We fit out packing halls for mid-sized food and household-goods plants, whose people now stack heavy cases by hand.
We need a gantry palletizing robot, complete with its gripper, conveyors and magazines, that we can put into existing halls.

1. Volume: 24 machines a year. The maker is a welding and sheet-metal shop with a small machine shop. Its mill takes nothing longer than 2 m and its anodising bath nothing longer than 3 m.
2. Cases: cardboard, 310 x 380 and 460 x 380 mm, all 400 mm high, up to 45 kg, lifted singly. They arrive close together and askew on a line 715 mm high.
3. Loads: Euro pallets (800 x 1200 x 144 mm), five layers, three cases of each size per layer, a slip sheet between layers, nothing over the pallet's edge. A full load weighs up to 1,000 kg.
4. The machine fetches its own empty pallets and slip sheets, from stocks of at least 5 and 150.
5. Rate: 5 cases a minute, averaged over a whole pallet.
6. Full loads leave at the front. A stacker truck collects them. Its forks run at floor level, are 170 mm wide and 560 mm over their outsides, and lift to 300 mm.
7. Room: 10.5 x 5.5 m of floor and 6 m of clear height. No piece brought into the hall may be longer than 6.5 m or heavier than 500 kg.
8. Supply: 400 V three-phase and air at 6 bar. If either fails, a case or pallet in the gripper stays held and does not sink.
9. If the gripper runs into a misplaced case, it gives way and the machine stops.
10. Surroundings: dry halls, 5 to 40 °C, cardboard dust, two shifts a day.
11. Loads must pass the front opening, but people must not. We supply the fence and the control cabinet.

## Design

**What the pallet and the cases dictate**

Two cases side by side take 310 + 460 = 770 of the pallet's 800 mm, and three in a row take 1,140 of 1,200. No gap may exceed 30 mm, so whatever grips a case must fit into less. I set the gap at 25.

Five layers with sheets on a pallet 100 mm off the floor reach 2,260. The gripper must work from the last pallet near the floor up to that height, which asks 2,200 mm of lift. At the flange hang a gripper of about 66 kg and a load of 45, so 111 kg.

**Why a gantry with a telescopic lift**

Pallet stack, sheet magazine, building place and case pick-up lie along one line, 4.5 m from first to last. An arm would need more than 2.2 m of reach at 111 kg, and its pedestal would stand among the stations. A gantry leaves the floor free: 4,600 mm of X, 1,500 of Y, a turning axis C and the lift Z.

A single ram would be about 2.8 m long and stand 5.7 m high when raised, before its cable loop. That leaves 0.3 m under the ceiling for a moving top. I use two stages of 1,100 mm. The highest point is then a fixed cable arch at 5.34 m. The price is that the rack carries the ram and load twice.

**A welded frame that needn't be accurate**

Six columns of 229 x 254 x 6.35 tube carry beams of 102 x 152 x 6.35. The bays are unequal, 2,760 and 3,640 mm, because the wider one holds both the pallet conveyor and the pick-up. With the carriage at one side, about 5 kN rests on one runway. Over 3.35 m, simply supported, this bends the beam 5,070 x 3,350³ / (48 x 210,000 x 9.23 x 10⁶) = 2.0 mm. Gussets and bolted end plates reduce that.

Diagonal ties brace the bays. The front ones sit high and pass about 130 mm above an outgoing load.

No mill here takes a 5.8 m runway, so straightness comes from an aluminium extrusion with a shoulder for the rail. It stands on seven pads with shims, and 11.5 mm holes on M8 screws let it be set straight on a frame that is not. It is too long for the anodising bath and keeps its mill finish.

**Driving X and Y without skew**

Racks would need long machined seats. Toothed belts return inside the extrusions instead. One servo turns both belts of an axis through a line shaft, so one side can't run ahead.

- X: 8 Nm x 10 x 0.93 / 44.6 mm gives about 1,650 N, peak 3,350. About 725 kg at 2 m/s² asks 1,450 N.
- Y: 1,000 N rated, 2,240 peak. About 520 kg at 2 m/s² asks 1,040 N, for short spells.

Size 30 rails with four ball blocks carry each axis. Run unbraked into its ends at 1.4 m/s, the bridge brings 725 x 1.4² / 2 = 710 J to buffers of 2 x 400 J. The motor's rotor adds about 87 J, which leaves nothing spare, so larger buffers must be chosen.

**Turning the column**

A slewing ring of 450 bore lets the lift pass through it. Its 122 teeth and a pinion of 19, behind a 16:1 gearbox, turn the column at 175 degrees/s. About 22 kg m² at 7 rad/s² asks 154 Nm of the rated 280. Both ring seats are ground and milled, because a warped seat would bind the balls.

**Lifting 111 kg on two stages**

Rack and pinion lift the middle stage. Two steel-cord belts over idlers in that stage move the ram twice as far.

- Holding: (58 kg + 2 x 145 kg) x 9.81 = 3,400 N.
- Drive: 14.3 Nm x 12 x 0.93 / 30 mm = 5,300 N rated, 7,000 peak.
- Brake: 22 Nm x 12 / 30 mm = 8,800 N, 2.6 times the load.

Stage and ram are extrusions on size 20 rails. A shim ground to the measured gap sits under each block of the telescope, so the folded housing does not strain the guides.

**A gripper that fits in a 25 mm gap**

A fixed blade hangs between two jaws, so either side can hold a case. Blade and pads are 15.5 mm thick, and a jaw with its pad 12.5. The pads open from 270 to 395 mm. A 50 mm cylinder pulls with 1,050 N. Holding 45 kg at 3 m/s² needs friction of 45 x 12.8 / (2 x 1,050) = 0.27, which rubber on card should exceed. If power fails on the way down, the brake stops the flange at about 10 m/s², which asks 0.42; that dusty card gives this isn't shown.

Four swinging hooks lift pallets and four suction cups lift sheets. The head hangs on four cone pins under springs. In a collision it lifts up to 12 mm, and a switch at each corner reports it.

**Conveyors low enough for a truck**

The pallet conveyor has no legs: 88.9 mm rollers sit with their axles 56 mm above the floor. In the take-off section the rollers are split into three lanes. Each fork lane runs from 93 to 322 mm off the centreline at floor level, and the forks need 110 to 280. Two stops that rise 40 mm above the rollers hold the pallet, so the truck lifts it over them.

A spacing belt separates the cases, and flared guides bring them into a lane 390 wide.

**Making 24 a year**

Plates are laser-cut and sheet is folded, which needs no tooling of its own. Tubes are sawn and drilled; the slots in the long beams are rows of holes. Pulley shafts are turned, pinions hobbed and hardened, pulley heads milled. Motors, gearboxes, rails, rack, ring, belts, cylinders, rollers and sensors are bought.

**Cables, erection and service**

Cables climb the front right column and run through energy chains along X and Y, round the column and down inside the lift. Hoses to the suction cups are coiled.

Frame and ties are bolted up first. Then runways are levelled, bridge and carriage fitted, the lift, pinned fully retracted, lowered through the ring as one unit, its back with the motor and its cap added, and the gripper hung on its pins. For service, a 12 mm pin on each side locks housing, stage and ram, either retracted or partly extended, and ports reach the grease nipples.

**Check against the brief**

1. Shop limits: met; no milled piece exceeds 2 m and no anodised piece 3 m. The hours for 24 a year are still to be worked out.
2. Cases: sizes met, with 14 mm of jaw opening spare on the 380 side. The grip at 45 kg is to be tested. So is the straightening: a narrow case with its 310 side across the lane can still lie 13 degrees askew, and the jaws must square it.
3. Loads: met in reach. Across the pallet only 5 mm is spare, so placing accuracy is to be tested, as is the conveyor's drive under 1,000 kg.
4. Stocks: met, 6 pallets and 190 sheets.
5. Rate: to be tested. About 8.2 s a case, 45 s for sheets and 25 s for the pallet change give 30 cases in 316 s, or 5.7 a minute.
6. Truck: met, with 17 mm beside each fork at the tightest, and the stops cleared at 240 mm of the forks' 300.
7. Room: met in use, 9.6 x 4.9 m and 5.34 m high. The longest piece is 5.83 m; the heaviest, the lift, is estimated at 290 kg. Erection is tight: the retracted lift is 2.32 m long and must pass over the turning plate at 3.60 m, which leaves 0.08 m under the ceiling. No hook or sling fits in that, so the lifting eyes sit 0.68 m below the housing's top, which gives a hoist on each side 0.76 m. They are still about 0.56 m above the lift's centre of gravity and plumb over it, some 12 mm behind the turning axis; this holds only while the back with its motor is off. Stage and ram would slide out on the hoist, so each has a second pair of holes, in which the service pins lock it retracted. Hoisting it there is to be tested.
8. Supply failure: brakes on all four servo axes and check valves on jaws and hooks hold cases and pallets; how long the valves keep their pressure, and whether a case slips when the brake stops the falling lift, are to be tested. A slip sheet may drop.
9. Collision: missed at full speed. From 1.4 m/s the flange needs about 200 mm to stop, and the head yields 12. A slower approach or a longer float must be worked out, then tested.
10. Dust and duty: wipers, a sealed slewing ring, sealed idlers and IP65 servos; life to be tested, and 5 to 40 °C to be checked in the bought parts' data.
11. Exit: a light curtain with muting; stopping distance to be tested. Keeping people out is missed while a load passes, as over 0.6 m stays open on each side of it; guards must fill those gaps.

Weak spots that stay open:

- On the fifth layer a case's underside rises only to 2,045, below its neighbours' tops, so the far cases go down first. The idle jaw opens to 395, so it drops behind a neighbour 310 or 380 deep but not behind one of 460; there it must hang outside the load, and the narrow case must go down before the wide one, so that the holding jaw has room to open.
- The lift's dampers take 400 J, and an unbraked run brings about 375. On estimated masses that is too close, and stronger dampers are needed.
- If both lift belts fail, the ram falls until its yoke meets the catches: 40 mm with the lift at the bottom, 1,140 at the top. A sure stop when the first belt fails is missed: the photocell on each belt can still see one that has torn at the yoke. Before release it must give way to a switch that trips when the belt goes slack and stops the lift through the safety controller. Still to be worked out are the sprung follower that feels the belt, its force, and how far a torn belt yields to it so near its clamp; the other belt must be shown to survive the jerk and hold the 145 kg alone. The model still has the photocells and lacks the switches. The catches can't be counted on from the top: 145 x 9.81 x 1.14 = 1,620 J, stopped within 10 mm, puts 160 kN on their four M8 screws, so nobody may go under the lift until it is pinned.
- The gripper can reach past the curtain, so safe position limits in the drives must keep it its stopping distance behind. They are not set yet, nor is it shown that the front row can be served within them.

design.py (build123d, millimetres) builds the pieces and their assembly, and ends with product, the parts list, where each made piece names the folder of its shop programs. Its other words: bodies: what moves as one, the first standing still; joins: how the copies of a body hold; joints: a tree, each at 0 in the pose drawn; stops: copies that meet at the end of a range; loops: pins that close a linkage; couples: gears, screws, belts and cables; springs: their two ends; cables: drawn only; order: each copy with the way it comes from, and how far; show: about six seconds of the product at work; stands: false if it is held, hung or bolted down; mounted: what a wall, door or bench holds; yearly: how many are made in a year; spec: the ratings, loads, sizes and flows of such a product; drives: what moves each axis; tools: tool points with their payload. Part 1 of 6:

FILE: design.py
"""Four-axis gantry case palletizer with its gripper, conveyors and magazines."""
import math
from collections import defaultdict

from build123d import *


# ---------------------------------------------------------------- sizes
T2, T3, T5, T6, T10, T13, T16, T19, T25 = 1.9, 3.04, 4.76, 6.35, 9.53, 12.7, 15.88, 19.05, 25.4  # stock sheet and plate
BEND_R = {T2: 3, T3: 4, T5: 6, T6: 10, T10: 15}
CLEAR = {5: 5.5, 6: 6.6, 8: 9, 10: 11, 12: 13.5, 16: 17.5, 20: 22}  # ISO 273, medium
PITCH = {5: 0.8, 6: 1, 8: 1.25, 10: 1.5, 12: 1.75, 16: 2, 20: 2.5}
FINE_PITCH = {12: 1, 20: 1.5, 22: 1.5, 25: 1.5}  # sensors, shock absorbers, and the studs of ISO 6432 cylinders
TAP_DRILL = {5: 4.2, 6: 5, 8: 6.8, 10: 8.5, 12: 10.2, 16: 14, 20: 17.5}
WASHERS = {8: (16, 8.4, 1.6), 10: (20, 10.5, 2)}  # ISO 7089
LEAD_IN = 0.5
EDGE_BREAK = 0.3  # on long cut edges that lie open

# Frame
COLUMN_X, COLUMN_Y = (-3200, -440, 3200), 1240
COLUMN_W, COLUMN_D, COLUMN_WALL, TUBE_R = 228.6, 254, 6.35, 12
FRAME_TOP = 3150
SOLE, BASE, BASE_Z = (400, 500), (365, 430), 65
STUD_GRID, ANCHOR_GRID, STUD_L, NUT_20 = (300, 360), (160, 400), 150, 18
RIB_FOOT, RIB_HEAD, RIB_H, RIB_INSET = 62, 45, 300, 30
COLUMN_Z = BASE_Z + T19
COLUMN_L = FRAME_TOP - T5 - COLUMN_Z
BEAM_W, BEAM_H, BEAM_WALL = 101.6, 152.4, 6.35
JOINT_W, JOINT_H, JOINT_T = 180, 570, T19 + T13  # a tapped pad on the column, an end plate on the beam
JOINT_BOLTS = [(150, 40), (150, 120), (150, 250), (150, 530), (55, 250), (55, 530)]  # inward and down
BAY_MID = [(a + b) / 2 for a, b in zip(COLUMN_X, COLUMN_X[1:])]
BAY_BEAM_L = [b - a - COLUMN_W - 2 * JOINT_T for a, b in zip(COLUMN_X, COLUMN_X[1:])]
END_BEAM_L = 2 * COLUMN_Y - COLUMN_D - 2 * JOINT_T
BEAM_Y = COLUMN_Y + COLUMN_D / 2 - TUBE_R - BEAM_W / 2
END_BEAM_X = COLUMN_X[2] + COLUMN_W / 2 - TUBE_R - BEAM_W / 2
VENT_D, VENTS = 24, [(-2430 + 816 * k, 30 if k % 2 else -30) for k in range(7)]
COLUMN_VENT, GUSSET_HOLE = (55, 60), (120, 160)
BEAM_SLOTS = [(end * 2550 + 29 * (k - 2.5), 34) for end in (-1, 1) for k in range(6)]  # each slot is a row of holes, as no mill takes a beam
GUSSETS = {"Wide": (385, 405), "Narrow": (225, 405), "Medium": (290, 370), "End": (310, 310)}
STRUT, STRUT_WALL, STRUT_Z, STRUT_PLATE, STRUT_BOLTS = 101.6, 4.76, 2325, (130, 230), (70, 180)
TIE_D, TIE_WALL, TIE_OFFSET = 60.325, 3.9, 32
TIE_TOP, TIE_LOW = 2750, {-1: 2345, 1: 390}  # the front ties sit high, to clear the loads
LUG_REACH, LUG_W, EYE_REACH, EYE_W, BUCKLE_L, BUCKLE_STUD = 65, 70, 60, 50, 320, 30
FASCIA_X, FASCIA_Y, FASCIA_H, FASCIA_R, FASCIA_LIP = 3375, 1415, 230, 60, 97
FASCIA_L, FASCIA_END_L, FASCIA_END_LIP = 2 * (FASCIA_X - FASCIA_R) / 3, 2 * (FASCIA_Y - FASCIA_R), 115  # three panels a side
FASCIA_SCREWS, FASCIA_EDGE = (-650, 0, 650), 10
SEAT_X, SEAT_L = (-2580, -860, 860, 2580), 110
PAD_X, RUNWAY_PAD, RUNWAY_HOLE = [860 * k for k in range(-3, 4)], (100, 150), 11.5  # a runway is set 1.75 either way on its M8 screws
X_STOP, X_STOP_Y = SEAT_X[-1] - SEAT_L / 2 - T25, 1120  # the faces that the bridge's buffers meet

AXIS_X, AXIS_Y, FLANGE_Z = 2420, 260, 1535
X_RANGE, Y_RANGE, C_RANGE = (-4565, 35), (-750 - AXIS_Y, 750 - AXIS_Y), (-15, 345)
STAGE_RANGE = (-435, 665)  # the ram moves as far again, so the flange travels 2200
TURN_AT, PLACE_AT, PLACE_Z = {"X": -700, "Y": -450, "C": 90}, {"X": -1240, "Y": 215}, 168  # setting a carton on the open pallet
CLEAR_Y, CLEAR_Z = -700, 450  # beside the infeed, and above the loads

# Belt axes X and Y. Across a beam, + is the rail's side; heights count from the beam's top
PROFILE_W, PROFILE_WALL, PROFILE_DECK, FOOT_W, FOOT_T, FOOT_SCREW = 110, 6, 12, 150, 8, 65
X_BEAM_H, X_BEAM_L, GIRDER_H, GIRDER_L, GIRDER_X = 80, 5830, 160, 2360, 290  # for 1500 of Y travel the girders' heads stand out over the runways
GIRDER_SCREWS = (-1160, -1125, 1125, 1160)
RAIL_AT, BELT_AT, PORT_AT, PORT_TOP, PORT_LOW = 25, -28, 44, 18, 12
# Profile rail guides to ISO 12090, with a screw in every hole; on a beam the rail is pushed against an extruded shoulder
GUIDE_30 = dict(w=28, h=26, screw=8, sink=(14, 12), pitch=80, block=(60, 98), under=6, top=42, holes=(40, 40), depth=11)
GUIDE_20 = dict(w=20, h=17.5, screw=5, sink=(9.5, 8.5), pitch=60, block=(44, 77), under=4.6, top=30, holes=(32, 36), depth=9)
X_RAIL_L, Y_RAIL_L, LIFT_RAIL_L, RAM_RAIL_L, JAW_RAIL_L, SHOULDER = 2914, 2358, 1840, 1720, 220, (6, 3.5)
PULLEY_TEETH, BELT_PITCH, PULLEY_D, PULLEY_W, BELT_W, BELT_T = 28, 10, 87.3, 38, 32, 2.5  # AT10; the belt's teeth are left off
PULLEY_H = GUIDE_30["top"] - BELT_T - PULLEY_D / 2
PULLEY_FLANGE, IDLER_FLANGE = (93, 1.5), (66, 1)  # diameter and thickness; one on each side keeps the belt on the teeth
SHAFT_D, SHAFT_FIT, STUB_PLAY, STUB_L, SHAFT_CHAMFER = 25, 25.01, 0.02, 50, 1  # k6 under the bearings
STUB_FIT = SHAFT_D - STUB_PLAY
BEARING_D, BEARING_SEAT, BEARING_W, BEARING_SPLIT, END_FLOAT = 52, 52.02, 15, 33.6, 0.3  # 6205; the outer rings slide in H7 seats
KEY_W, KEY_H, KEY_L, KEY_SEAT = 8, 7, 32, 4  # DIN 6885 A
HEAD_NEAR, HEAD_FAR, HEAD_H, HEAD_T, POCKET_R, POCKET_DEPTH, SPIGOT_D = 72, 65, 130, 40, 49, 21, 46
HEAD_RIM, HEAD_FOOT_AT, HEAD_TIE, MOUNT_THREAD = 57, 13, (54, 32), 15
JOURNAL = POCKET_DEPTH + BEARING_W
STUB_KEY = JOURNAL + STUB_L - 4 - KEY_L / 2
HEAD_PLATE_SIDE, HEAD_PLATE_TOP = 76, 78
PULLEY_OUT = T19 + HEAD_NEAR  # from a beam's end, over the head's plate
# The ranges end where the buffers begin, and each pair takes its axis unbraked at full speed: X 710 J, Y 440 J, Z 375 J with its weight
BUFFER, SMALL_BUFFER, BRIDGE_BUFFER = (50, 60, 10, 16), (25, 25, 6, 10), (80, 80, 12, 24)  # diameter, length, thread, stud
DAMPERS = {"Y": dict(thread=25, body=110, stroke=40, nut=30, joules=400), "Z": dict(thread=20, body=90, stroke=30, nut=24, joules=200)}
DAMPER_CAP, DAMPER_NUT_H, Y_DAMPER_AT, Y_STOP = 8, 8, (50, 53), GIRDER_L / 2 - 60
SWITCH_D, SWITCH_L, SWITCH_GAP = 12, 80, 2
SWITCH_REACH, SWITCH_SCREWS, SWITCH_SEATS = 68, 24, {"X": (-FOOT_SCREW, FOOT_T - X_BEAM_H), "Y": (-42, 0)}
END_ZONE = {"X": 220, "Y": 200, "Z": 100}  # from a zone switch to its buffer: the way that the axis needs to stop from full speed
COUPLING_D, COUPLING_L, COUPLING_AT, COUPLING_GRIP, LINE_D, LINE_WALL = 72, 95, 44, 45, 50.8, 3
X_LINE_L, Y_LINE_L = (2 * (half + BELT_AT - COUPLING_AT - COUPLING_L + COUPLING_GRIP) for half in (COLUMN_Y, GIRDER_X))
CLAMP, CLAMP_GRID, CLAMP_SPAN, TAKE_UP, SLOT_W, DRAW_ROD_AT = (69.85, 74, 25.4), (54, 40), 120, 14, 7, -18  # one on each end of a belt
TOOTH_FLOOR, TOOTH_DEPTH, TOOTH_FLANK = 5.6, 5, 30  # a clamp's grooves take AT10 teeth
X_BEAM_TOP = FRAME_TOP + T10 + T2 + X_BEAM_H  # on a pad and a shim
TRUCK_Z = X_BEAM_TOP + GUIDE_30["top"]
TRUCK_X, TRUCK_Y = (-510, 400), (1105, 1320)
GIRDER_Z = TRUCK_Z + T16
GIRDER_TOP = GIRDER_Z + GIRDER_H
BUMPER, BUMPER_L = 82.55, 2 * (X_STOP - BRIDGE_BUFFER[1]) - X_RANGE[1] + X_RANGE[0]  # under each truck, with a buffer on each end
BUMPER_X, BUMPER_SCREWS = -AXIS_X - sum(X_RANGE) / 2, [(-35, 5), (35, 5)]
X_LIMITS = [end * (X_STOP - BRIDGE_BUFFER[1] - END_ZONE["X"]) for end in (1, -1)]
Y_LIMITS = [end * (Y_STOP - END_ZONE["Y"]) for end in (1, -1)]

# Servos and gearboxes, and their flanges
FLANGE_130 = dict(side=130, pilot=110, circle=165, screw=8, shaft=24, mount=(100, 2 * HEAD_RIM))
FLANGE_90 = dict(side=90, pilot=70, circle=100, screw=6, shaft=19, mount=(56, 2 * HEAD_RIM))
MOTOR_L, MOTOR_FLANGE_T, MOTOR_SHAFT_L = {"X": 200, "Y": 180, "C": 175, "Z": 320}, 12, 45
MOTOR_FLUTE, Z_MOTOR_FLUTE = 24, 38  # over the flange's screws; on the long lift motor they take the driver's body too
GEAR_FLANGE_T, GEAR_BODY, GEAR_MOUTH, ANGLE_AXIS, ANGLE_FACE, INLINE_FACE = 12, 96, 36, 72, 100, 125
Z_GEAR_BODY, Z_GEAR_CORNER = 115, 28  # the lift's gearbox; its bevelled corners leave a driver room at the four screws
FLANGES = {"X": FLANGE_130, "Y": FLANGE_130, "C": FLANGE_90, "Z": FLANGE_130}
GEAR_RATIO = {"X": 10, "Y": 10, "C": 16, "Z": 12}

# Energy chains
CHAIN_W, CHAIN_T, CHAIN_WALL, CHAIN_LINK, CHAIN_END_L, CHAIN_END_SCREWS = 64, 32, 4, 50, 60, 40
CHAIN_LEGS, CHAIN_END_HOLE, CHAIN_CORNER = (250, 10), 48, 5
TRAY_W, TRAY_H, X_TRAY_X, X_TRAY_Y, TRAY_EDGE = CHAIN_W + 1 + 2 * T2, 50, (-1960, 800), -1373, 20
X_BEND_X, X_BEND_R, X_CHAIN_START = 435, 195, X_TRAY_X[1] - TRAY_EDGE - CHAIN_END_HOLE
X_CHAIN_END = 340  # the upper run goes on to the far girder, to serve the whole stroke
X_CHAIN_Z = FRAME_TOP + 2 * T2
MAST_W, MAST_Y, MAST_FOOT, MAST_SCREWS = 75, 1315, 85, [(365, 1245), (365, 1280)]
Y_TRAY_L, Y_TRAY_X, Y_BEND_Y = 2560, -440, 830
Y_CHAIN_Z, Y_CHAIN_START = GIRDER_Z + T2, TRAY_EDGE + CHAIN_END_HOLE - Y_TRAY_L / 2

# Carriage and C axis
CARRIAGE, CARRIAGE_BORE, Y_BLOCK_AT = 740, 450, 300
CARRIAGE_T, RING_PILOT, PILOT_PLAY = 18.3, 2.5, 0.1  # both seats of the slewing ring are ground flat, then milled with their pilots
GREASE_BLOCK, GREASE_SCREWS, GREASE_AT = (90, 25, 25), 72, [(-352, -215, 90), (-85, -352, 180)]
CARRIAGE_Z = GIRDER_TOP + GUIDE_30["top"]
CARRIAGE_TOP = CARRIAGE_Z + CARRIAGE_T
Y_BEND_R = (CARRIAGE_TOP - Y_CHAIN_Z) / 2
CHAIN_ARM_Y, CHAIN_ARM_SCREWS = -110, [(-354, -128), (-354, -92)]
RING_RACE, RING_H, RING_STEP, RING_CIRCLES, RING_BOLTS, RING_SINK_D, RING_SINK = 530, 56, 10, (485, 565), 24, 20, 13
C_MODULE, RING_TEETH, C_TEETH, C_FACE, C_ANGLE, BACKLASH = 5, 122, 19, 44, 146, 0.2
C_CENTRES = C_MODULE * (RING_TEETH + C_TEETH) / 2
TABLE_D, TABLE_BORE, TABLE_T, TABLE_Z = 592, 430, 22, CARRIAGE_TOP - RING_PILOT + RING_H
TABLE_TOP = TABLE_Z + TABLE_T  # the deck is level with it, and the round chain slides on both
POST_D, POST_L, POST_R, POST_ANGLES = 25, TABLE_TOP - T19 - CARRIAGE_TOP, 345, (-25, 30, 85, 128, 164)
POST_SPIGOT, POST_SEAT, M8_SINK = (15.95, 4), (16, 4.5), (15, 9)  # the posts' spigots hold the gears' centre distance
DECK_R, DECK_ANGLES, DECK_Z = (300, 475), (-32, 170), CARRIAGE_TOP + POST_L
PINION_STUB, PINION_NECK_D, NECK_R, C_NECK = 46, 34, 1, TABLE_T + 1
SKIRT_H, SKIRT_DROP, ROUND_CHAIN_EAR = 89, 36, 9
COLLAR_D, COLLAR_BOLTS, COLLAR_Z, COLLAR_SHIM_D = 490, (460, 8, 22.5), TABLE_TOP + T2, 28  # the housing's flange, on shims
CHAIN_HUB_H, CHAIN_HUB_ANGLES = 36, (128, 410)
# The round chain runs clockwise inside the deck's skirt, turns back in a bend, and winds on a hub that turns with the column
ROUND_CHAIN_T, ROUND_CHAIN_H, ROUND_CHAIN_ANGLES, ROUND_CHAIN_SCREWS, C_BEND_AT = 43, 80, (125, 168), (130, 163), -9
OUTER_RUN_R, INNER_RUN_R = DECK_R[1] - 0.5 - ROUND_CHAIN_T / 2, COLLAR_D / 2 + T2 + 0.5 + ROUND_CHAIN_T / 2
EAR_R, C_BEND_R = OUTER_RUN_R - ROUND_CHAIN_T / 2 - ROUND_CHAIN_EAR, (OUTER_RUN_R - INNER_RUN_R) / 2
TAIL_ANGLES, TAIL_SCREW_ANGLE, TAIL_SCREWS = (35, 45), 52.5, 22  # its end on the turning plate
DRUM_R, DRUM_H, DRUM_LIFT, DRUM_ANGLES = 320, 170, 22, (172, 326)
STAY_ANGLES, STAY_W, STAY_H, STAY_FOOT, STAY_HOLE = (177, 270, 321), 40, 215, 42, 28

# Telescopic lift, about the C axis
RAM_W, RAM_D, RAM_L, RAM_SIDE, RAM_WALL = 124, 150, 1745, 8, 6
RAM_PORTS, PORT_WALL, TROUGH_W, TROUGH_WEB = (104, 130), 8, CHAIN_W + 1, 2.5
BLOCK_SHIM, LAND = (44, 54, 2), (14, 1.2)  # a shim under every block, ground to fit; a land on each side of the stage's rails
FLANGE_D, FLANGE_T, FLANGE_BOLTS, FLANGE_BORE, DOWEL_D = 200, 20, (160, 6, 30), 100, 10  # ISO 9409-1-160-6-M10: rim h8, bore H7
DOWEL_L, DOWEL_AT = 24, (FLANGE_BOLTS[0] / 2, 0)
RAM_Z = FLANGE_Z + FLANGE_T
RAM_TOP = RAM_Z + RAM_L
STAGE_SIDE, STAGE_FRONT, STAGE_BACK, STAGE_FRONT_T, STAGE_L, STAGE_Z = 8, -85, 110, 5, 2185, 2270
STAGE_IN = RAM_W / 2 + GUIDE_20["top"] + BLOCK_SHIM[2]
STAGE_OUT = STAGE_IN + STAGE_SIDE
STAGE_BLOCKS, STAGE_RAIL_AT, STAGE_SCREWS = (50, 450), 1015, [50 + 300 * k for k in range(8)]
STAGE_HOLE = 5.8  # ISO 273, coarse, for the long rows of M5 screws into the stage's back
IDLER_TEETH, IDLER_D, IDLER_W, IDLER_HUB, IDLER_AT, LIFT_BELT_W = 20, 61.8, 26, 29, (440, 2080), 25
YOKE_Y = RAM_D / 2 - RAM_WALL - T13
IDLER_X, IDLER_Y = STAGE_IN - IDLER_HUB / 2, YOKE_Y + BELT_T + IDLER_D / 2
AXLE_BORE, AXLE_D, SPACER_D, SPACER_WALL, WINDOW = 16, 15.875, 19.05, 1.5, (30, 84, 7)
HOUSING_IN = STAGE_OUT + GUIDE_20["top"] + BLOCK_SHIM[2]
HOUSING_OUT, HOUSING_FRONT, HOUSING_FACET, HOUSING_Z = HOUSING_IN + T5, -110, 26, 3080
HOUSING_TOP = STAGE_Z + STAGE_L + STAGE_RANGE[1] + BUFFER[1]
BLOCK_SEAT_Y, BLOCK_SEAT_H = (-78, 130), 100
HOUSING_BLOCKS = (3150, COLLAR_Z + T13 + BLOCK_SEAT_H / 2)  # the rails reach 70 or more past them at either end of the range
SERVICE_D, GREASE_ABOVE, LOCK_AT = 12.5, 60, (-32, 3250)  # grease ports; and for service a 12 pin on each side locks housing, stage and ram
LOCK_UP = (0, STAGE_RANGE[1])  # the stage's heights at which the pins enter: as drawn, and retracted for the hoist
BACK_IN = IDLER_Y + IDLER_D / 2 + BELT_T + T19
BACK_OUT, BACK_Z = BACK_IN + T16, COLLAR_Z + T13 + 12
BACK_SCREWS, CAP_SCREWS, CAP_BACK = (3655, 3735, 3815, 3930, 4400, 5020, 5160), (-110, -70, 70, 110), 215
Z_MODULE, Z_TEETH, Z_FACE, Z_PINION_X, Z_PINION_Z = 3, 20, 28, 10, 3695
RACK, RACK_TEETH, RACK_BELOW, RACK_SCREWS, RACK_HOLE, RACK_SINK = 29, 131, 77, [62.5 + 125 * k for k in range(10)], -17, 9
RACK_X, RACK_AT = Z_PINION_X - Z_MODULE * Z_TEETH / 2, Z_PINION_Z - STAGE_Z - RACK_BELOW * math.pi * Z_MODULE
Z_NECK = BACK_OUT - STAGE_BACK - Z_FACE - 1.5
Z_STUB_D, Z_GEAR_MOUTH = 30, 38  # the lift pinion's stub, and the opening through which it and its key enter the gearbox
ANCHOR, ANCHOR_HOLES, ANCHOR_SINK, ANCHOR_BOLT, ANCHOR_Z = (60, CLAMP[1]), (44, 50), (9.5, 8), 17, 3720
YOKE, YOKE_GRID, TONGUE, TONGUE_SCREWS = (184, 74), (110, 36), (CHAIN_W, 100), [(x, z) for x in (-18, 18) for z in (20, 50, 80)]
YOKE_Z = RAM_TOP + YOKE[1] / 2
CATCH, CATCH_Y, CATCH_DROP, CATCH_SCREWS = (25.4, 25.4, 50), 41.5, 40, 26
STRIKER, STRIKER_SCREWS, TOP_BUFFER_X = (50.8, 25.4), GUIDE_20["w"] + LAND[0], 68
CATCH_Z = RAM_TOP - STAGE_Z + STAGE_RANGE[0] - CATCH_DROP - CATCH[2] / 2
CAP_LUG, CAP_LUG_Y = (26, 40), -55
CAP_LUGS = [(side * (HOUSING_IN - CAP_LUG[0] / 2), CAP_LUG_Y) for side in (-1, 1)]
LIFTING_EYE, LIFTING_EYE_AT = (50, 26), (18, 4500)  # plumb over the retracted lift's centre of gravity, with room for a hoist under the ceiling
STOP_BAR, STOP_X, STOP_LUG_H, STOP_LUG_GRID, STOP_BLOCK_H, STOP_BOLTS, Z_DAMPERS = (76.2, 28.575), 24, 60, (46, 32), 50, 25, 46
Z_DAMPER_OUT = DAMPERS["Z"]["stroke"] + DAMPER_CAP + 4
LOW_STOP_Z = STAGE_Z + STAGE_L + STAGE_RANGE[0] - STOP_LUG_H - Z_DAMPER_OUT - STOP_BLOCK_H / 2
Z_LIMITS = [(-56, STAGE_Z + STAGE_L + end - math.copysign(END_ZONE["Z"], end)) for end in STAGE_RANGE]
BELT_MONITORS = [(-IDLER_X, 3860), (IDLER_X + 6, 3860)]
Z_BEND_R, Z_BEND_Z, Z_CHAIN_ENDS = RAM_D / 2 - RAM_WALL - 0.5, 2400, (RAM_TOP - TONGUE[1] - CHAIN_END_L - 5, HOUSING_TOP - 85)
HANGER_FOOT, HANGER_SCREW_Y = 35, -93
ARCH_R, ARCH_LEG, ARCH_EAR = 132, 20, 42
ARCH_Y = ARCH_R - Z_BEND_R

# Gripper, about the C axis; the jaws close along y
TOOL_PLATE, FLOAT_GRID, FLOAT, FLOAT_STOPS, FLOAT_SWITCHES = (320, 290), (280, 250), 12, (280, 170), (350, 250)
SPIGOT_BORE, SPIGOT_PRESSED, SPIGOT_FREE = 94, (100.06, 8), (99.96, 6)  # the ring that centres the tool plate
FLOAT_PIN_D, CONE_BORE, CONE_MOUTH, CONE_HEAD, CONE_DROP = 19, 21, 28, 30, 8  # 90 degree cones; off them the head can tilt 9 degrees
TOOL_Z = FLANGE_Z - T16
GRIP_TOP = TOOL_Z - SMALL_BUFFER[1] - FLOAT
GRIP_Z, GRIP_W, GRIP_L = GRIP_TOP - T13, 480, 900
PIN_D, BUSH_BORE, BUSH_SEAT, BUSH_D, BUSH_FLANGE, BUSH_LIP, BUSH_L, WASHER_D = 19.05, 19.15, 25, 25.06, 32, 3, 12, 32
SPRING_D, SPRING_WIRE, SPRING_FREE, SPRING_COILS, SPRING_L = 28, 3.2, 46, 4, TOOL_Z - GRIP_TOP
CHEEK_H, CHEEK_SCREWS = 60, (-400, -100, 100, 400)
HOOK_Y, HOOK_Z, HOOK_FLATS, HOOK_SPACER = 510, GRIP_Z + T13 / 2, 15, 16
# The front hooks hang at 90, where their cylinder bottoms; the rear ones open wide enough for both toes, and press the pallet against them
HOOK_SWING, HOOK_LEVERS = {"front": 90, "rear": 104}, {"front": "Long hook lever", "rear": "Hook lever"}
HOOK_OUTLINE = [(20, 8), (-18, -8), (98, -295), (98, -643), (35, -650), (35, -660), (138, -660), (138, -285)]
HOOK_SPACER_D, HOOK_SPACER_WALL = 25.4, 3
HOOK_PLAY = 0.4  # of a hook's eye on its shaft before coating; the end screw clamps it
HOOK_X = GRIP_W / 2 + T13 + BUSH_LIP + 0.2
HOOK_SEAT = 8.5  # the flats end inside the hook's eye, so that the end washer presses the hook on their shoulders
HOOK_SHAFT_L = 2 * (HOOK_X + HOOK_SEAT) + HOOK_SPACER
SWING_X, SWING_ANCHOR_Y, SWING_EYE, SWING_PIN, SWING_LUG, SWING_LUG_SCREWS = 190, 255, 16, 10, 32, 18
SWING_STROKE, SWING_BARREL, SWING_H = 100, 150, 50
LEVER_R = {name: SWING_STROKE / 2 / math.sin(math.radians(swing / 2)) for name, swing in HOOK_SWING.items()}
SWING_L, SWING_LUG_X = HOOK_Y + SWING_STROKE / 2 - SWING_ANCHOR_Y, SWING_X + SWING_EYE / 2
CARTON, WIDE_CARTON = (310, 380, 400), (460, 380, 400)
JAW_W, BLADE_W, JAW_TIP, JAW_LIP, JAW_WINDOW, JAW_WINDOW_AT, PAD = 500, 470, 1020, 75, 80, (175, 90), (460, 90, 3)
JAW_T = T10  # of the jaws and the blade
JAW_Y = JAW_T / 2 + 2 * PAD[2] + CARTON[0] - 0.6  # the pads are pressed 0.3 each
JAW_TOP, JAW_RAIL_X, JAW_RAIL_Y, JAW_BLOCK_Y = GRIP_Z - GUIDE_20["top"], 160, 293, JAW_Y - 48
JAW_CYLINDER_X, JAW_CYLINDER_Z, JAW_CYLINDER_GRID, JAW_BODY, JAW_BARREL = 60, 1152, (46.5, 46.5), 65, 170  # it pulls close above the carton
JAW_RANGE = (-40, 85)  # the pads stand 270 to 395 apart; wide open, the idle jaw drops into the gap behind the neighbouring row
ROD_JOINT = (26, 30, 12)  # diameter, length, stud
JAW_ROD_END = JAW_Y - JAW_T / 2 - ROD_JOINT[1]
PLATE_RIB, PLATE_RIB_X = (68, 3, 305), 110  # wide at the lip, wide at the foot, long
BLADE_SCREWS = [(x, y) for x in (-136, -90, 90, 136) for y in (28, 64)]
CUP_GRID, CUP_STROKE, CUP_BARREL, CUP_ROD, CUP_STUD = (420, 280), 200, 265, 283, 22
SPIRAL_X, SPIRAL_R, SPIRAL_H, SPIRAL_TURNS = 150, 24, 210, 3  # a spiral hose takes up each cup's stroke
VALVE, VALVE_Y, VALVE_SCREWS, HOSE_WINDOW_Y = (200, 90, 65), 225, 180, 155

# Pallet conveyor
PALLET, SHEET_T = (800, 1200, 144), 3
LINE_X, LINE_HALF, LINE_FRONT, LINE_TOP, LINE_COVER, LINE_SOLE = 775, 795, -3370, 112, 100, 40
LINK_PITCH = 9.525  # roller chain ISO 606 06B; both runs mesh with every sprocket, so rollers stand a number of half links apart
ROLLER_D, ROLLER_PITCH, ROLLER_COUNT, ROLLER_AXLE, AXLE_HOLE = 88.9, 16.5 * LINK_PITCH, 9, 20, 20.3
ROLLER_PLAY, DRIVE_GAP = 0.6, 2  # from the frame, at each end: a roller, and a drive shaft that its bearings locate
SECTION_L = ROLLER_PITCH * ROLLER_COUNT
LANE_H, LANE_AT, MID_LANE_AT, LANE_NOSE = 80, 330, 85, 34
ROLLER_Z = T16 + LANE_H / 2
SPROCKET_D, SPROCKET_W, SPROCKET_AT, DRIVE_CHAIN_T = 44, 8, 12, 6  # teeth and links are left off
GEARMOTOR_W, GEARMOTOR_SCREWS, GEARMOTOR_STUB, STUB_FLAT = 100, [(x, y) for x in (-40, 40) for y in (-10, 30)], 26, 8
UCFL_L, UCFL_BOLTS, UCFL_T, JOURNAL_L, SHAFT_HOLE = 113, 90, 11, 40, 22  # the flange bearing at a drive shaft's far end
UCFL_RING, UCFL_SET_Z, UCFL_SET_WAYS = 29, 29, (Axis.X.direction, Axis.Y.direction)  # its inner ring and set screws
CHAIN_TAKE_UP, JACK_LUG, JACK_H, JACK_GAP = 12, (44, 24), 11, 13  # a drive shaft slides by more than a double link's 9.5
CHAIN_GUIDE, CHAIN_GUIDE_PITCH = (12.7, 22.225), 300  # strips that keep both runs of a chain in the sprockets
CHAIN_GUIDE_AT = SPROCKET_D / 2 + DRIVE_CHAIN_T + 0.5 + CHAIN_GUIDE[0] / 2
CHAIN_GUIDE_L = {"Short chain guide": 1260, "Chain guide": 1390, "Long chain guide": 1660}
PALLET_STOP, PALLET_STOP_X, PALLET_STOP_TOP = (80, 110), 82, ROLLER_Z + ROLLER_D / 2 + 40
SENSOR_TAB, SENSOR_TAB_Z, LINE_EYE_Z = (40, 110), 80, 117
LINE_FOOT, LANE_FOOT, LINE_BAR = (170, 70), (70, 44), (50.8, 76.2, 3)
LINE_FEET = [(-2.5, 3.5), (-3.5, 3.5), (-3.5, 2.5)]  # in roller pitches from each section's middle
FULL_PALLET, OPEN_PALLET, TOP_CARTONS = (LINE_X, -2690), (LINE_X, 10), (-242, 93)
CARTON_GAP = 25  # takes the blade with its pads, 15.5 thick, which goes toward the carton that was set before
SENSOR_STAND_AT, SENSOR_STAND_GRID = (1850, 250), (240, 130)
CURTAIN_AT, CURTAIN_POST, CURTAIN_H, CURTAIN, CURTAIN_Z = (2000, -1200), 88.9, 1680, (55, 70, 1350), 290
CURTAIN_SCREWS = (-18, CURTAIN[2] + 18)
BOX, BOX_X, BOX_Y, BOX_Z, BOX_SCREWS = (150, 260), 3239, COLUMN_D / 2 - COLUMN_Y + T13, 1300, (-147, 147)
MUTING_ARM, MUTING_Z, MUTING_CELLS = (50.8, 880, T13), 430, (-400, -150, 150, 400)
AIR_UNIT, AIR_UNIT_X, AIR_UNIT_Z, AIR_UNIT_SCREWS = (130, 200, 80), 3165, 880, (-117, 117)
BUTTON, BUTTON_SCREWS, POST_BUTTON_Z, COLUMN_BUTTON, HOOD_BUTTON = 68, (-48, 48), 700, (-1160, 1100), (-250, 850)

# Infeed and spacing belt
FEED_X, FEED_Y, FEED_HALF, FEED_Z, FEED_LIP = (2030, 3500, 5290), 390, 370, (530, 738), 45
FEED_ROLLER_D, FEED_PITCH, FEED_FIRST, FEED_COUNT, FEED_TOP = 50, 8.5 * LINK_PITCH, 2065, 40, 715
FEED_ROLLER_Z = FEED_TOP - FEED_ROLLER_D / 2
FEED_ROLLERS = [FEED_FIRST + FEED_PITCH * k for k in range(FEED_COUNT)]
FEED_GUIDES = [("Chain guide", 2800), ("Long chain guide", 4335)]
END_STOP, END_STOP_X = (70, 150), 2070
LEG_X, LEG_TOP, LEG_LOW, LEG_Y, LEG_FOOT, LEG_TIES, SQUARE, SQUARE_WALL = (2222, 3500, 5205), 140, 85, 385, (140, 90), (170, 470), 50.8, 3
GUIDE_POSTS, GUIDE_Y, GUIDE_POST_L, GUIDE_ROD_Z, GUIDE_ROD_D, GUIDE_ROD_L = (2200, 2700, 3870, 5080), 397, 70, 45, 15.875, 290
GUIDE_POST_D, GUARD_SCREWS, CARTON_EYE_X = 31.75, (2300, 3400, 3600, 4450, 4980), 2140
SIDE_GUIDE_H, GUIDE_BAR_H, LANE_HALF, FLARE = 115, 25.4, 195, 15  # one straight lane for the cartons' 380; each guide opens toward the coming carton
GUIDE_RUNS = {"Side guide": (-815, 640, 180), "Guide bar": (-750, 640, 180), "Pick bar": (-350, 300, 650)}  # from, to, and the flare's length
GUIDES = [("Side guide", GUIDE_POSTS[2:], 1), ("Guide bar", GUIDE_POSTS[2:], -1), ("Pick bar", GUIDE_POSTS[:2], 1), ("Pick bar", GUIDE_POSTS[:2], -1)]
HELD_CARTON, FED_CARTONS = (AXIS_X - 60, AXIS_Y + (JAW_Y + JAW_T / 2) / 2), [(3285, 316, -35), (4350, 375, 90), (5607, 350, 0)]
BELT_X, BELT_Y, BELT_HALF, BELT_DRUM_D, BELT_SIDE, FLAT_BELT_T = (5355, 5865), 405, 295, 60, (620, 250), 3
BELT_DRUM_Z, BELT_SIDE_Z, BELT_MID = FEED_TOP - FLAT_BELT_T - BELT_DRUM_D / 2, 480, sum(BELT_X) / 2
BED_BARS, BED_Z, HOOD_WING = (-130, -20, 90), FEED_TOP - FLAT_BELT_T - 0.5 - SQUARE / 2, (190, 230)
STAND_X, STAND_SPAN, STAND_Z, STAND_H, STAND_TOP = (5360, 5860), 510, 70, 230, 560
STAND_TIE_D, STAND_TIE_Z = 25.4, 255
BELT_BEARING_TILT, HOOD_BRACE, HOOD_BRACE_Z = 20, (280, 510), 721
HOOD_X, HOOD_Y, HOOD_Z, HOOD_STEP, DUCT, DUCT_Y = (5420, 5745), (-455, -20), (585, 1000), (110, 145), (430, 245, 100), 85

# Pallet locator and sheet magazine
STACK_AT, STACK_COUNT, LOCATOR_PLATE, LOCATOR_H, ANGLE_LEG, STATION_PLAY = (-2115, 100), 6, (280, 1300), 1080, 130, 15
MAGAZINE_AT, MAGAZINE_FOOT, SHEETS_H, GUIDE_TALL, GUIDE_LOW, TALL_LEG, REAR_GUIDE_Y = (-985, 170), 250, 570, 1320, 590, 175, 270
LOCATOR_AT, MAGAZINE_BARS, SIDE_BAR_Y, MAGAZINE_FEET, EYE_AT = 430, (960, 780), -575, [(420, -645), (430, 310)], (460, 235)
EYE_POST, EYE_POST_H, EYE_Z, EYE_T = 44.45, 1360, (700, 1190), 20

# Cables
POWER_D, MAINS_D, SIGNAL_D, SENSOR_D, AIR_D, HOSE_D = 11, 8, 7, 4, 10, 6
LOOM_X, LOOM_Y, LOOM_PITCH, LOOM_LAYERS = (3290, 3165), -1055, 12, (-5.8, 3.5, 9.3)
CLIP_T, RISER_CLIPS, LIFT_CLIP_X, LIFT_CLIPS = 3, (1700, 2080), 118, (3950, 4325, 4700)
RISER_CLIP = dict(window=(74, 24), height=LOOM_Y - BOX_Y, ear=LOOM_X[0] - BOX_X, screw=6)
RUNWAY_CLIP = dict(window=(50, 24), height=15, ear=FASCIA_LIP - FASCIA_EDGE - FASCIA_Y - X_TRAY_Y, screw=5)
LIFT_CLIP = dict(window=(30, 30), height=32, ear=30, screw=6)
HOSE_WINDOW, EARTH_D, EARTH_Z = (240, 40, 15), 6, 1040

X, Y, Z = Vector(1, 0, 0), Vector(0, 1, 0), Vector(0, 0, 1)
CUT = Mode.SUBTRACT


# ---------------------------------------------------------------- features
def at(origin, z=Z, x=None):
    """A place by its origin and the ways of its z and x."""
    return Plane(origin, x_dir=x, z_dir=z).location


def grid(size, centre=(0, 0)):
    return [(centre[0] + i * size[0] / 2, centre[1] + j * size[1] / 2) for i in (-1, 1) for j in (-1, 1)]


def polar(radius, angle):
    return radius * math.cos(math.radians(angle)), radius * math.sin(math.radians(angle))


def bolt_circle(diameter, count, start=0):
    return [polar(diameter / 2, start + 360 * k / count) for k in range(count)]


def row(count, pitch):
    return [(k - (count - 1) / 2) * pitch for k in range(count)]


def level(points, z):
    return [(x, y, z) for x, y in points]


def block(xs, ys, zs, mode=Mode.ADD):
    """A box between two values on each axis; one number is a width about zero."""
    spans = [s if isinstance(s, tuple) else (-s / 2, s / 2) for s in (xs, ys, zs)]
    with Locations(tuple(sum(s) / 2 for s in spans)):
        Box(*(abs(b - a) for a, b in spans), mode=mode)


def boss(diameter, start, length, way=Z, mode=Mode.ADD):
    """A cylinder from a point, or from each of a list of points."""
    with Locations(*(at(p, way) for p in (start if isinstance(start, list) else [start]))):
        Cylinder(diameter / 2, length, align=(Align.CENTER, Align.CENTER, Align.MIN), mode=mode)


def drill(diameter, start, depth, way=Z):
    boss(diameter, start, depth, way, CUT)


def tap_blind(size, points, depth, way):
    """Blind threads: the tap drill goes three pitches further and ends in its point."""
    core, drilled = TAP_DRILL[size], depth + 3 * PITCH[size]
    drill(size, points, depth, way)
    drill(core, points, drilled, way)
    with Locations(*(at(Vector(p) + way * drilled, way) for p in points)):
        Cone(core / 2, 0, 0.3 * core, align=(Align.CENTER, Align.CENTER, Align.MIN), mode=CUT)


def break_rim(part, diameter, z):
    """A lead-in chamfer on the round edges of that diameter at that height."""
    rims = part.edges().filter_by(GeomType.CIRCLE).filter_by(lambda e: abs(2 * e.radius - diameter) + abs(e.arc_center.Z - z) < 0.01)
    chamfer(rims, LEAD_IN)


def break_edges(blank, thickness, size):
    """A sheet piece with both rims of each cut face broken; with a size of 0 it stays as cut."""
    with BuildPart() as sheet:
        add(blank)
        if size:
            across = sheet.edges().filter_by(lambda e: abs(e.length - thickness) < 0.001)
            cut = sheet.faces().filter_by(lambda f: sum(e in across for e in f.edges()) > 1)
            chamfer([e for e in cut.edges() if e not in across], size)
    return sheet.part


def pierce(diameter, points=((0, 0),)):
    with Locations(*points):
        Circle(diameter / 2, mode=CUT)


def panel(xs, ys, radius=0, mode=Mode.ADD):
    with Locations((sum(xs) / 2, sum(ys) / 2)):
        size = abs(xs[1] - xs[0]), abs(ys[1] - ys[0])
        RectangleRounded(*size, radius, mode=mode) if radius else Rectangle(*size, mode=mode)


def slots(width, points, run):
    """Holes that are drawn out by run along x."""
    with Locations(*((x + run / 2, y) for x, y in points)):
        SlotCenterToCenter(abs(run), width)


def folded(path, thickness):
    """Section of a folded sheet. The path is one face with sharp corners; the metal lies to its left."""
    points = [Vector(p) for p in path]
    ways = [(b - a).normalized() for a, b in zip(points, points[1:])]
    pairs = list(zip([ways[0], *ways], [*ways, ways[-1]]))
    other = [p + Z.cross(a + b) * (thickness / (1 + a.dot(b))) for p, (a, b) in zip(points, pairs)]
    with BuildSketch() as section:
        Polygon(*points, *other[::-1], align=None)
        for right, left, (a, b) in list(zip(points, other, pairs))[1:-1]:
            inner, outer = (left, right) if a.cross(b).Z > 0 else (right, left)
            fillet(section.vertices().sort_by_distance(inner)[0], BEND_R[thickness])
            fillet(section.vertices().sort_by_distance(outer)[0], BEND_R[thickness] + thickness)
    return section.sketch


def sector(radii, angles):
    with BuildSketch() as section:
        with BuildLine():
            for radius in radii:
                CenterArc((0, 0), radius, angles[0], angles[1] - angles[0])
            for angle in angles:
                Line(*(polar(radius, angle) for radius in radii))
        make_face()
    return section.sketch


def box_section(width, height, wall, radius=None):
    radius = radius or 2 * wall
    with BuildSketch() as section:
        RectangleRounded(width, height, radius)
        RectangleRounded(width - 2 * wall, height - 2 * wall, radius - wall, mode=CUT)
    return section.sketch


def extruded_section(outline, voids):
    with BuildSketch() as section:
        Polygon(*outline, align=None)
        for void in voids:
            Polygon(*void, align=None, mode=CUT)
    return section.sketch


def bevelled(xs, ys, c):
    """The corners of a rectangle whose own corners are broken by c."""
    (x0, x1), (y0, y1) = xs, ys
    return [(x0 + c, y0), (x1 - c, y0), (x1, y0 + c), (x1, y1 - c), (x1 - c, y1), (x0 + c, y1), (x0, y1 - c), (x0, y0 + c)]


def gear_section(module, teeth):
    """Involute teeth of 20 degrees with the root fillet that a hob leaves, the first on +x."""
    pitch_r, pressure, step = module * teeth / 2, math.radians(20), 360 / teeth
    base, root, tip = pitch_r * math.cos(pressure), pitch_r - 1.25 * module, pitch_r + module
    thick = (math.pi * module / 2 - BACKLASH) / 2

    def half(radius):
        roll, slide = math.acos(min(base / radius, 1)), math.sqrt(radius**2 - root**2)
        involute = thick / pitch_r + math.tan(pressure) - pressure - math.tan(roll) + roll
        rounding = 0.11 * module * math.exp(5 * (root - radius) / module)
        trochoid = (thick + 1.25 * module * math.tan(pressure) + rounding) / pitch_r - abs(math.atan(slide / root) - slide / pitch_r)
        return math.degrees(trochoid if radius < base else min(involute, trochoid))

    flank = [(r, half(r)) for r in (root + (tip - root) * f for f in (0, 0.02, 0.08, 0.2, 0.35, 0.5, 0.75, 1))]
    edges = []
    for mid in (k * step for k in range(teeth)):
        edges += [Edge.make_spline([Vector(polar(r, mid + side * angle)) for r, angle in flank]) for side in (-1, 1)]
        edges.append(Edge.make_three_point_arc(polar(tip, mid - flank[-1][1]), polar(tip, mid), polar(tip, mid + flank[-1][1])))
        edges.append(Edge.make_three_point_arc(polar(root, mid + flank[0][1]), polar(root, mid + step / 2), polar(root, mid + step - flank[0][1])))
    return Face(Wire(edges))


def keyseats(places, shaft=SHAFT_D):
    """DIN 6885 seats on the +x side of a shaft along z."""
    with BuildSketch(Plane.YZ.offset(shaft / 2 - KEY_SEAT)) as seats:
        with Locations(*((0, z) for z in places)):
            SlotOverall(KEY_L, KEY_W, rotation=90)
    extrude(seats.sketch, KEY_H, mode=CUT)


def keyed_bore(z0, z1, shaft=SHAFT_D):
    drill(shaft, (0, 0, z0), z1 - z0)
    block((0, shaft / 2 + KEY_H - KEY_SEAT + 0.3), KEY_W, (z0, z1), CUT)


def flat_plate(size, thickness, holes=(), radius=3):
    """A rectangle about its origin, with holes as (diameter, points)."""
    with BuildPart() as plate:
        with BuildSketch():
            RectangleRounded(*size, radius)
            for diameter, points in holes:
                pierce(diameter, points)
        extrude(amount=thickness)
    return plate.part


def round_tube(diameter, bore, length):
    with BuildPart() as tube:
        with BuildSketch():
            Circle(diameter / 2)
            pierce(bore)
        extrude(amount=length)
    return tube.part


def box_tube(width, height, wall, length, radius=None):
    with BuildPart() as tube:
        extrude(box_section(width, height, wall, radius), length)
    return tube.part


def tapped_bar(diameter, length, size, depth):
    """Round bar with a thread in each end."""
    with BuildPart() as bar:
        boss(diameter, (0, 0, 0), length)
        tap_blind(size, [(0, 0, 0)], depth, Z)
        tap_blind(size, [(0, 0, length)], depth, -Z)
    return bar.part


def rolled_sheet(radius, angles, height):
    with BuildPart() as shell:
        extrude(sector((radius, radius + T2), angles), height)
    return shell.part


# ---------------------------------------------------------------- frame
def make_sole_plate(edge=EDGE_BREAK):
    return break_edges(flat_plate(SOLE, T19, [(20, grid(STUD_GRID)), (CLEAR[20], grid(ANCHOR_GRID))], 8), T19, edge)


def make_base_plate(edge=EDGE_BREAK):
    return break_edges(flat_plate(BASE, T19, [(CLEAR[20], grid(STUD_GRID)), (160, [(0, 0)])], 8), T19, edge)


def make_foot_rib():
    with BuildPart() as rib:
        with BuildSketch() as outline:
            Polygon((0, 0), (RIB_FOOT, 0), (RIB_HEAD, RIB_H), (0, RIB_H), align=None)
            fillet(outline.vertices().sort_by_distance((RIB_HEAD, RIB_H))[0], 25)
        extrude(amount=T10)
    return rib.part


def make_middle_column():
    return box_tube(COLUMN_W, COLUMN_D, COLUMN_WALL, COLUMN_L, TUBE_R)


def make_column():
    with BuildPart() as column:
        add(make_middle_column())
        drill(VENT_D, (COLUMN_VENT[0], -COLUMN_D / 2, COLUMN_L - COLUMN_VENT[1]), COLUMN_D, Y)
    return column.part


def make_column_cap():
    return flat_plate((COLUMN_W, COLUMN_D), T5, radius=TUBE_R)


def joint_plate(thickness, hole):
    with BuildPart() as plate:
        with BuildSketch():
            panel((0, JOINT_W), (0, JOINT_H), 3)
            pierce(hole, JOINT_BOLTS)
        extrude(amount=thickness)
    return plate.part


def make_beam_pad():
    return joint_plate(T19, 16)


def make_beam_end_plate():
    return joint_plate(T13, CLEAR[16])


def long_beam(bay, side):
    """Along x about its middle, top at z = 0; side is the way of its outer face in y."""
    length = BAY_BEAM_L[bay]

    def within(xs):
        return [x - BAY_MID[bay] for x in xs if abs(x - BAY_MID[bay]) < length / 2 - 15]

    with BuildPart() as beam:
        extrude(Plane.YZ * Pos(0, -BEAM_H / 2) * box_section(BEAM_W, BEAM_H, BEAM_WALL, TUBE_R), length / 2, both=True)
        drill(VENT_D, [(x, side * BEAM_W / 2, z - BEAM_H / 2) for vent, z in VENTS + BEAM_SLOTS for x in within([vent])], BEAM_WALL, Y * -side)
        screws = within(mid + x for mid in row(3, FASCIA_L) for x in FASCIA_SCREWS)
        drill(5, [(x, side * (FASCIA_Y - FASCIA_LIP + FASCIA_EDGE - BEAM_Y), 0) for x in screws], BEAM_WALL, -Z)
    return beam.part


def make_front_left_beam():
    return long_beam(0, -1)


def make_front_right_beam():
    return long_beam(1, -1)


def make_rear_left_beam():
    return long_beam(0, 1)


def make_rear_right_beam():
    return long_beam(1, 1)


def make_end_beam():
    with BuildPart() as beam:
        extrude(Plane.YZ * Pos(0, -BEAM_H / 2) * box_section(BEAM_W, BEAM_H, BEAM_WALL, TUBE_R), END_BEAM_L / 2, both=True)
        drill(5, [(x, FASCIA_X - FASCIA_END_LIP + FASCIA_EDGE - END_BEAM_X, 0) for x in FASCIA_SCREWS], BEAM_WALL, -Z)
    return beam.part


def make_beam_seat():
    with BuildPart() as seat:
        extrude(Plane.YZ * Pos(0, -BEAM_H / 2) * box_section(BEAM_W, BEAM_H, BEAM_WALL, TUBE_R), SEAT_L / 2, both=True)
    return seat.part

def make_seat_cap():
    return flat_plate((BEAM_W, BEAM_H), T3, radius=TUBE_R)


def make_runway_pad():
    return flat_plate(RUNWAY_PAD, T10, [(8, [(0, y) for y in (-FOOT_SCREW, FOOT_SCREW)])])


def make_runway_shim():
    """At erection each is packed with foil until both runways lie level and parallel within 0.1."""
    return flat_plate(RUNWAY_PAD, T2, [(CLEAR[8], [(0, y) for y in (-FOOT_SCREW, FOOT_SCREW)])])


def make_runway_stop():
    """Closes an end seat and rises to just under the truck; in the frame's y, and from the frame's top."""
    beam, near, far, top = BEAM_Y - BEAM_W / 2, X_STOP_Y + BUMPER / 2, X_STOP_Y - BUMPER / 2, TRUCK_Z - FRAME_TOP - 4
    with BuildPart() as stop:
        with BuildSketch():
            Polygon((beam, -BEAM_H), (beam, 0), (near, 0), (near, top), (far, top), (far, -30), (beam - BEAM_W, -BEAM_H), align=None)
        extrude(amount=T25)
    return stop.part


def gusset(kind):
    run, drop = GUSSETS[kind]
    with BuildPart() as plate:
        with BuildSketch():
            Polygon((0, 0), (run, 0), (run, 10), (10, drop), (0, drop), align=None)
        extrude(amount=T10)
    return plate.part


def make_wide_gusset(edge=EDGE_BREAK):
    return break_edges(gusset("Wide"), T10, edge)


def make_narrow_gusset(edge=EDGE_BREAK):
    return break_edges(gusset("Narrow"), T10, edge)


def make_medium_gusset(edge=EDGE_BREAK):
    with BuildPart() as plate:
        add(gusset("Medium"))
        drill(VENT_D, (*GUSSET_HOLE, 0), T10)
    return break_edges(plate.part, T10, edge)


def make_end_gusset(edge=EDGE_BREAK):
    return break_edges(gusset("End"), T10, edge)


def make_strut():
    return box_tube(STRUT, STRUT, STRUT_WALL, END_BEAM_L)


def make_strut_pad():
    return flat_plate(STRUT_PLATE, T19, [(16, grid(STRUT_BOLTS))])


def make_strut_end_plate():
    return flat_plate(STRUT_PLATE, T13, [(CLEAR[16], grid(STRUT_BOLTS)), (20, [(0, 0)])])


def eye_plate(width, reach, thickness, hole):
    """Round about its hole, square at x = reach."""
    with BuildPart() as plate:
        with BuildSketch():
            Circle(width / 2)
            panel((0, reach), (-width / 2, width / 2))
            pierce(hole)
        extrude(amount=thickness)
    return plate.part


def make_tie_lug():
    return eye_plate(LUG_W, LUG_REACH, T19, 16)


def make_tie_eye():
    return eye_plate(EYE_W, EYE_REACH, T13, CLEAR[16])


def make_tie_cap():
    return round_tube(TIE_D, 20, T19)


def tie_length(bay, side):
    """The pipe between its two caps."""
    run = COLUMN_X[bay + 1] - COLUMN_X[bay] - COLUMN_W - JOINT_T - 2 * LUG_REACH
    return math.hypot(run, TIE_TOP - TIE_LOW[side]) - EYE_REACH - 2 * T19 - BUCKLE_L


def tie_pipe(bay, side):
    return round_tube(TIE_D, TIE_D - 2 * TIE_WALL, round(tie_length(bay, side)))


def make_front_left_tie():
    return tie_pipe(0, -1)


def make_front_right_tie():
    return tie_pipe(1, -1)


def make_rear_left_tie():
    return tie_pipe(0, 1)


def make_rear_right_tie():
    return tie_pipe(1, 1)


def make_turnbuckle():
    with BuildPart() as buckle:
        with BuildSketch():
            with Locations((180, 0)):
                SlotOverall(230, 54)
                SlotOverall(170, 32, mode=CUT)
        extrude(amount=13, both=True)
        boss(20, (42, 0, 0), 85, X)
        boss(20, (BUCKLE_L + BUCKLE_STUD, 0, 0), 125, -X)
        with BuildSketch():
            Circle(EYE_W / 2)
            panel((0, 50), (-12, 12))
            pierce(CLEAR[16])
        extrude(amount=T13 / 2, both=True)
        with BuildSketch(Plane.YZ.offset(293)):  # its lock nut
            RegularPolygon(15, 6, major_radius=False)
        extrude(amount=11)
    return buckle.part


def fascia(length, lip):
    """Along x; the outer face is y = 0 and the lip lies toward -y."""
    with BuildPart() as sheet:
        extrude(Plane.YZ * folded([(-lip, 0), (0, 0), (0, FASCIA_H)], T2), length / 2, both=True)
        drill(CLEAR[5], [(x, FASCIA_EDGE - lip, 0) for x in FASCIA_SCREWS], T2)
    return sheet.part


def make_side_fascia(edge=EDGE_BREAK):
    with BuildPart() as sheet:
        add(fascia(FASCIA_L - 1, FASCIA_LIP))
        drill(CLEAR[5], [(-x, -X_TRAY_Y - FASCIA_Y, 0) for x in (X_TRAY_X[0] + TRAY_EDGE + FASCIA_L, X_TRAY_X[1] - TRAY_EDGE)], T2)
    return break_edges(sheet.part, T2, edge)


def make_end_fascia(edge=EDGE_BREAK):
    with BuildPart() as sheet:
        add(fascia(FASCIA_END_L, FASCIA_END_LIP))
        for side in (-1, 1):  # notches for the side fascias' lips
            block((side * (FASCIA_Y - FASCIA_LIP - 1), side * FASCIA_Y), (-FASCIA_END_LIP, 1 - FASCIA_R), (0, T2), CUT)
    return break_edges(sheet.part, T2, edge)


def make_fascia_corner():
    return break_edges(rolled_sheet(FASCIA_R - T2, (0, 90), FASCIA_H), T2, EDGE_BREAK)


def make_mounting_pad():
    """Welded to a column, for the connector box, its earth lead, the air unit, the loom, a stop button and the light curtain"""
    return flat_plate((40, 40), T13, [(6, [(0, 0)])])


def make_connector_box():
    """Heavy-duty sockets for the cabinet's cables and a stop button"""
    with BuildPart() as box:
        with BuildSketch():
            RectangleRounded(*BOX, 8)
        extrude(amount=70)
        block(40, 320, (0, 4))
        drill(CLEAR[6], [(0, y, 0) for y in BOX_SCREWS], 4)
        for x in (-40, 40):
            block((x - 22, x + 22), (-110, -10), (70, 92))
        boss(60, (0, 65, 70), 3)
        boss(40, (0, 65, 73), 22)
    return box.part


def make_stop_button():
    """Its ears lie along x."""
    with BuildPart() as box:
        with BuildSketch():
            RectangleRounded(BUTTON, BUTTON, 8)
        extrude(amount=50)
        block(2 * BUTTON_SCREWS[1] + 20, 30, (0, 4))
        drill(CLEAR[6], [(x, 0, 0) for x in BUTTON_SCREWS], 4)
        boss(24, (0, 0, 50), 14)
        boss(40, (0, 0, 64), 14)
        fillet(box.edges().sort_by(Axis.Z)[-1], 6)
    return box.part


def make_air_unit():
    """Shut-off valve, filter regulator and dump valve in a row, with the supply's coupling on its side."""
    width, height, depth = AIR_UNIT
    with BuildPart() as unit:
        with BuildSketch():
            panel((-width / 2, width / 2), (0, height / 2), 6)
        extrude(amount=depth)
        boss(44, [(x, 0, depth / 2 + 8) for x in row(2, width - 50)], height / 2, -Y)  # bowl and silencer
        boss(20, (width / 2, height / 4, depth / 2), 30, X)
        block(40, 2 * AIR_UNIT_SCREWS[1] + 26, (0, 4))
        drill(CLEAR[6], [(0, y, 0) for y in AIR_UNIT_SCREWS], 4)
    return unit.part


# ---------------------------------------------------------------- belt axes
def axis_section(height):
    """Outline and voids of the extruded beam: one void returns the belt, the other lies under the rail."""
    half, inner, floor = PROFILE_W / 2, PROFILE_W / 2 - PROFILE_WALL, FOOT_T - height
    side = [(FOOT_W / 2, -height), (FOOT_W / 2, floor), (half, floor)]
    for groove in range(30 - height, -15, 26 if height < 100 else 50):
        side += [(half, groove - 4), (half - 2, groove - 3), (half - 2, groove + 3), (half, groove + 4)]
    side += [(half, -2), (half - 2, 0)]
    port, low, high = PORT_AT - 10, PORT_LOW + 10 - height, -PORT_TOP - 10
    under_rail = [(8, floor), (port, floor), (port, low), (inner, low), (inner, high), (port, high), (port, -PROFILE_DECK), (8, -PROFILE_DECK)]
    edge = RAIL_AT + GUIDE_30["w"] / 2
    shoulder = [(edge + SHOULDER[0], 0), (edge + SHOULDER[0], SHOULDER[1]), (edge, SHOULDER[1]), (edge, 0)]
    return side + shoulder + [(-w, h) for w, h in side[::-1]], [bevelled((-inner, 2), (floor, -FOOT_T), 1), under_rail]


def ports(height):
    return [(PORT_AT, -PORT_TOP), (PORT_AT, PORT_LOW - height)]


def rail_screws(length, pitch):
    return row(int((length - 30) // pitch) + 1, pitch)


def axis_beam(axis, rail_holes, foot_hole, foot_holes):
    height, length = BEAMS[axis]
    with BuildPart() as beam:
        extrude(extruded_section(*axis_section(height)), length / 2, both=True)
        drill(8, [(RAIL_AT, 0, z) for z in rail_holes], PROFILE_DECK, -Y)
        drill(5, [(*SWITCH_SEATS[axis], mid + z) for mid in LIMITS[axis] for z in row(2, SWITCH_SCREWS)], FOOT_T, -Y)
        drill(foot_hole, [(w, -height, z) for w in (-FOOT_SCREW, FOOT_SCREW) for z in foot_holes], FOOT_T, Y)
        for end in (-1, 1):
            tap_blind(10, level(ports(height), end * length / 2), 26, Z * -end)
    return beam.part


def make_x_beam():
    return axis_beam("X", [mid + z for mid in row(2, X_RAIL_L) for z in rail_screws(X_RAIL_L, GUIDE_30["pitch"])], RUNWAY_HOLE, PAD_X)


def make_girder():
    return axis_beam("Y", rail_screws(Y_RAIL_L, GUIDE_30["pitch"]), CLEAR[6], GIRDER_SCREWS)


def rail_outline(guide, play=0):
    w, h = guide["w"] / 2 + play, guide["h"]
    side = [(w, 0), (w, 0.3 * h), (w - 3, 0.42 * h), (w - 3, 0.6 * h), (w, 0.72 * h), (w, h + play)]
    return side + [(-x, y) for x, y in side[::-1]]


def guide_rail(guide, length):
    """Along z about its middle, standing on y = 0."""
    holes = [(0, guide["h"], z) for z in rail_screws(length, guide["pitch"])]
    with BuildPart() as rail:
        with BuildSketch():
            Polygon(*rail_outline(guide), align=None)
        extrude(amount=length / 2, both=True)
        drill(CLEAR[guide["screw"]], holes, guide["h"], -Y)
        drill(guide["sink"][0], holes, guide["sink"][1], -Y)
    return rail.part


def guide_block(guide):
    width, length = guide["block"]
    with BuildPart() as runner:
        block(width, (guide["under"], guide["top"]), 0.72 * length)
        block(width - 2, (guide["under"], guide["top"] - 1.5), length)  # end caps and wipers
        with BuildSketch():
            Polygon(*rail_outline(guide, 0.04), align=None)
        extrude(amount=length, both=True, mode=CUT)
        drill(guide["screw"], [(x, guide["top"], z) for x, z in grid(guide["holes"])], guide["depth"], -Y)
    return runner.part


def make_x_rail():
    return guide_rail(GUIDE_30, X_RAIL_L)


def make_y_rail():
    return guide_rail(GUIDE_30, Y_RAIL_L)


def make_lift_rail():
    return guide_rail(GUIDE_20, LIFT_RAIL_L)


def make_ram_rail():
    return guide_rail(GUIDE_20, RAM_RAIL_L)


def make_jaw_rail():
    return guide_rail(GUIDE_20, JAW_RAIL_L)


def make_large_block():
    return guide_block(GUIDE_30)


def make_small_block():
    return guide_block(GUIDE_20)
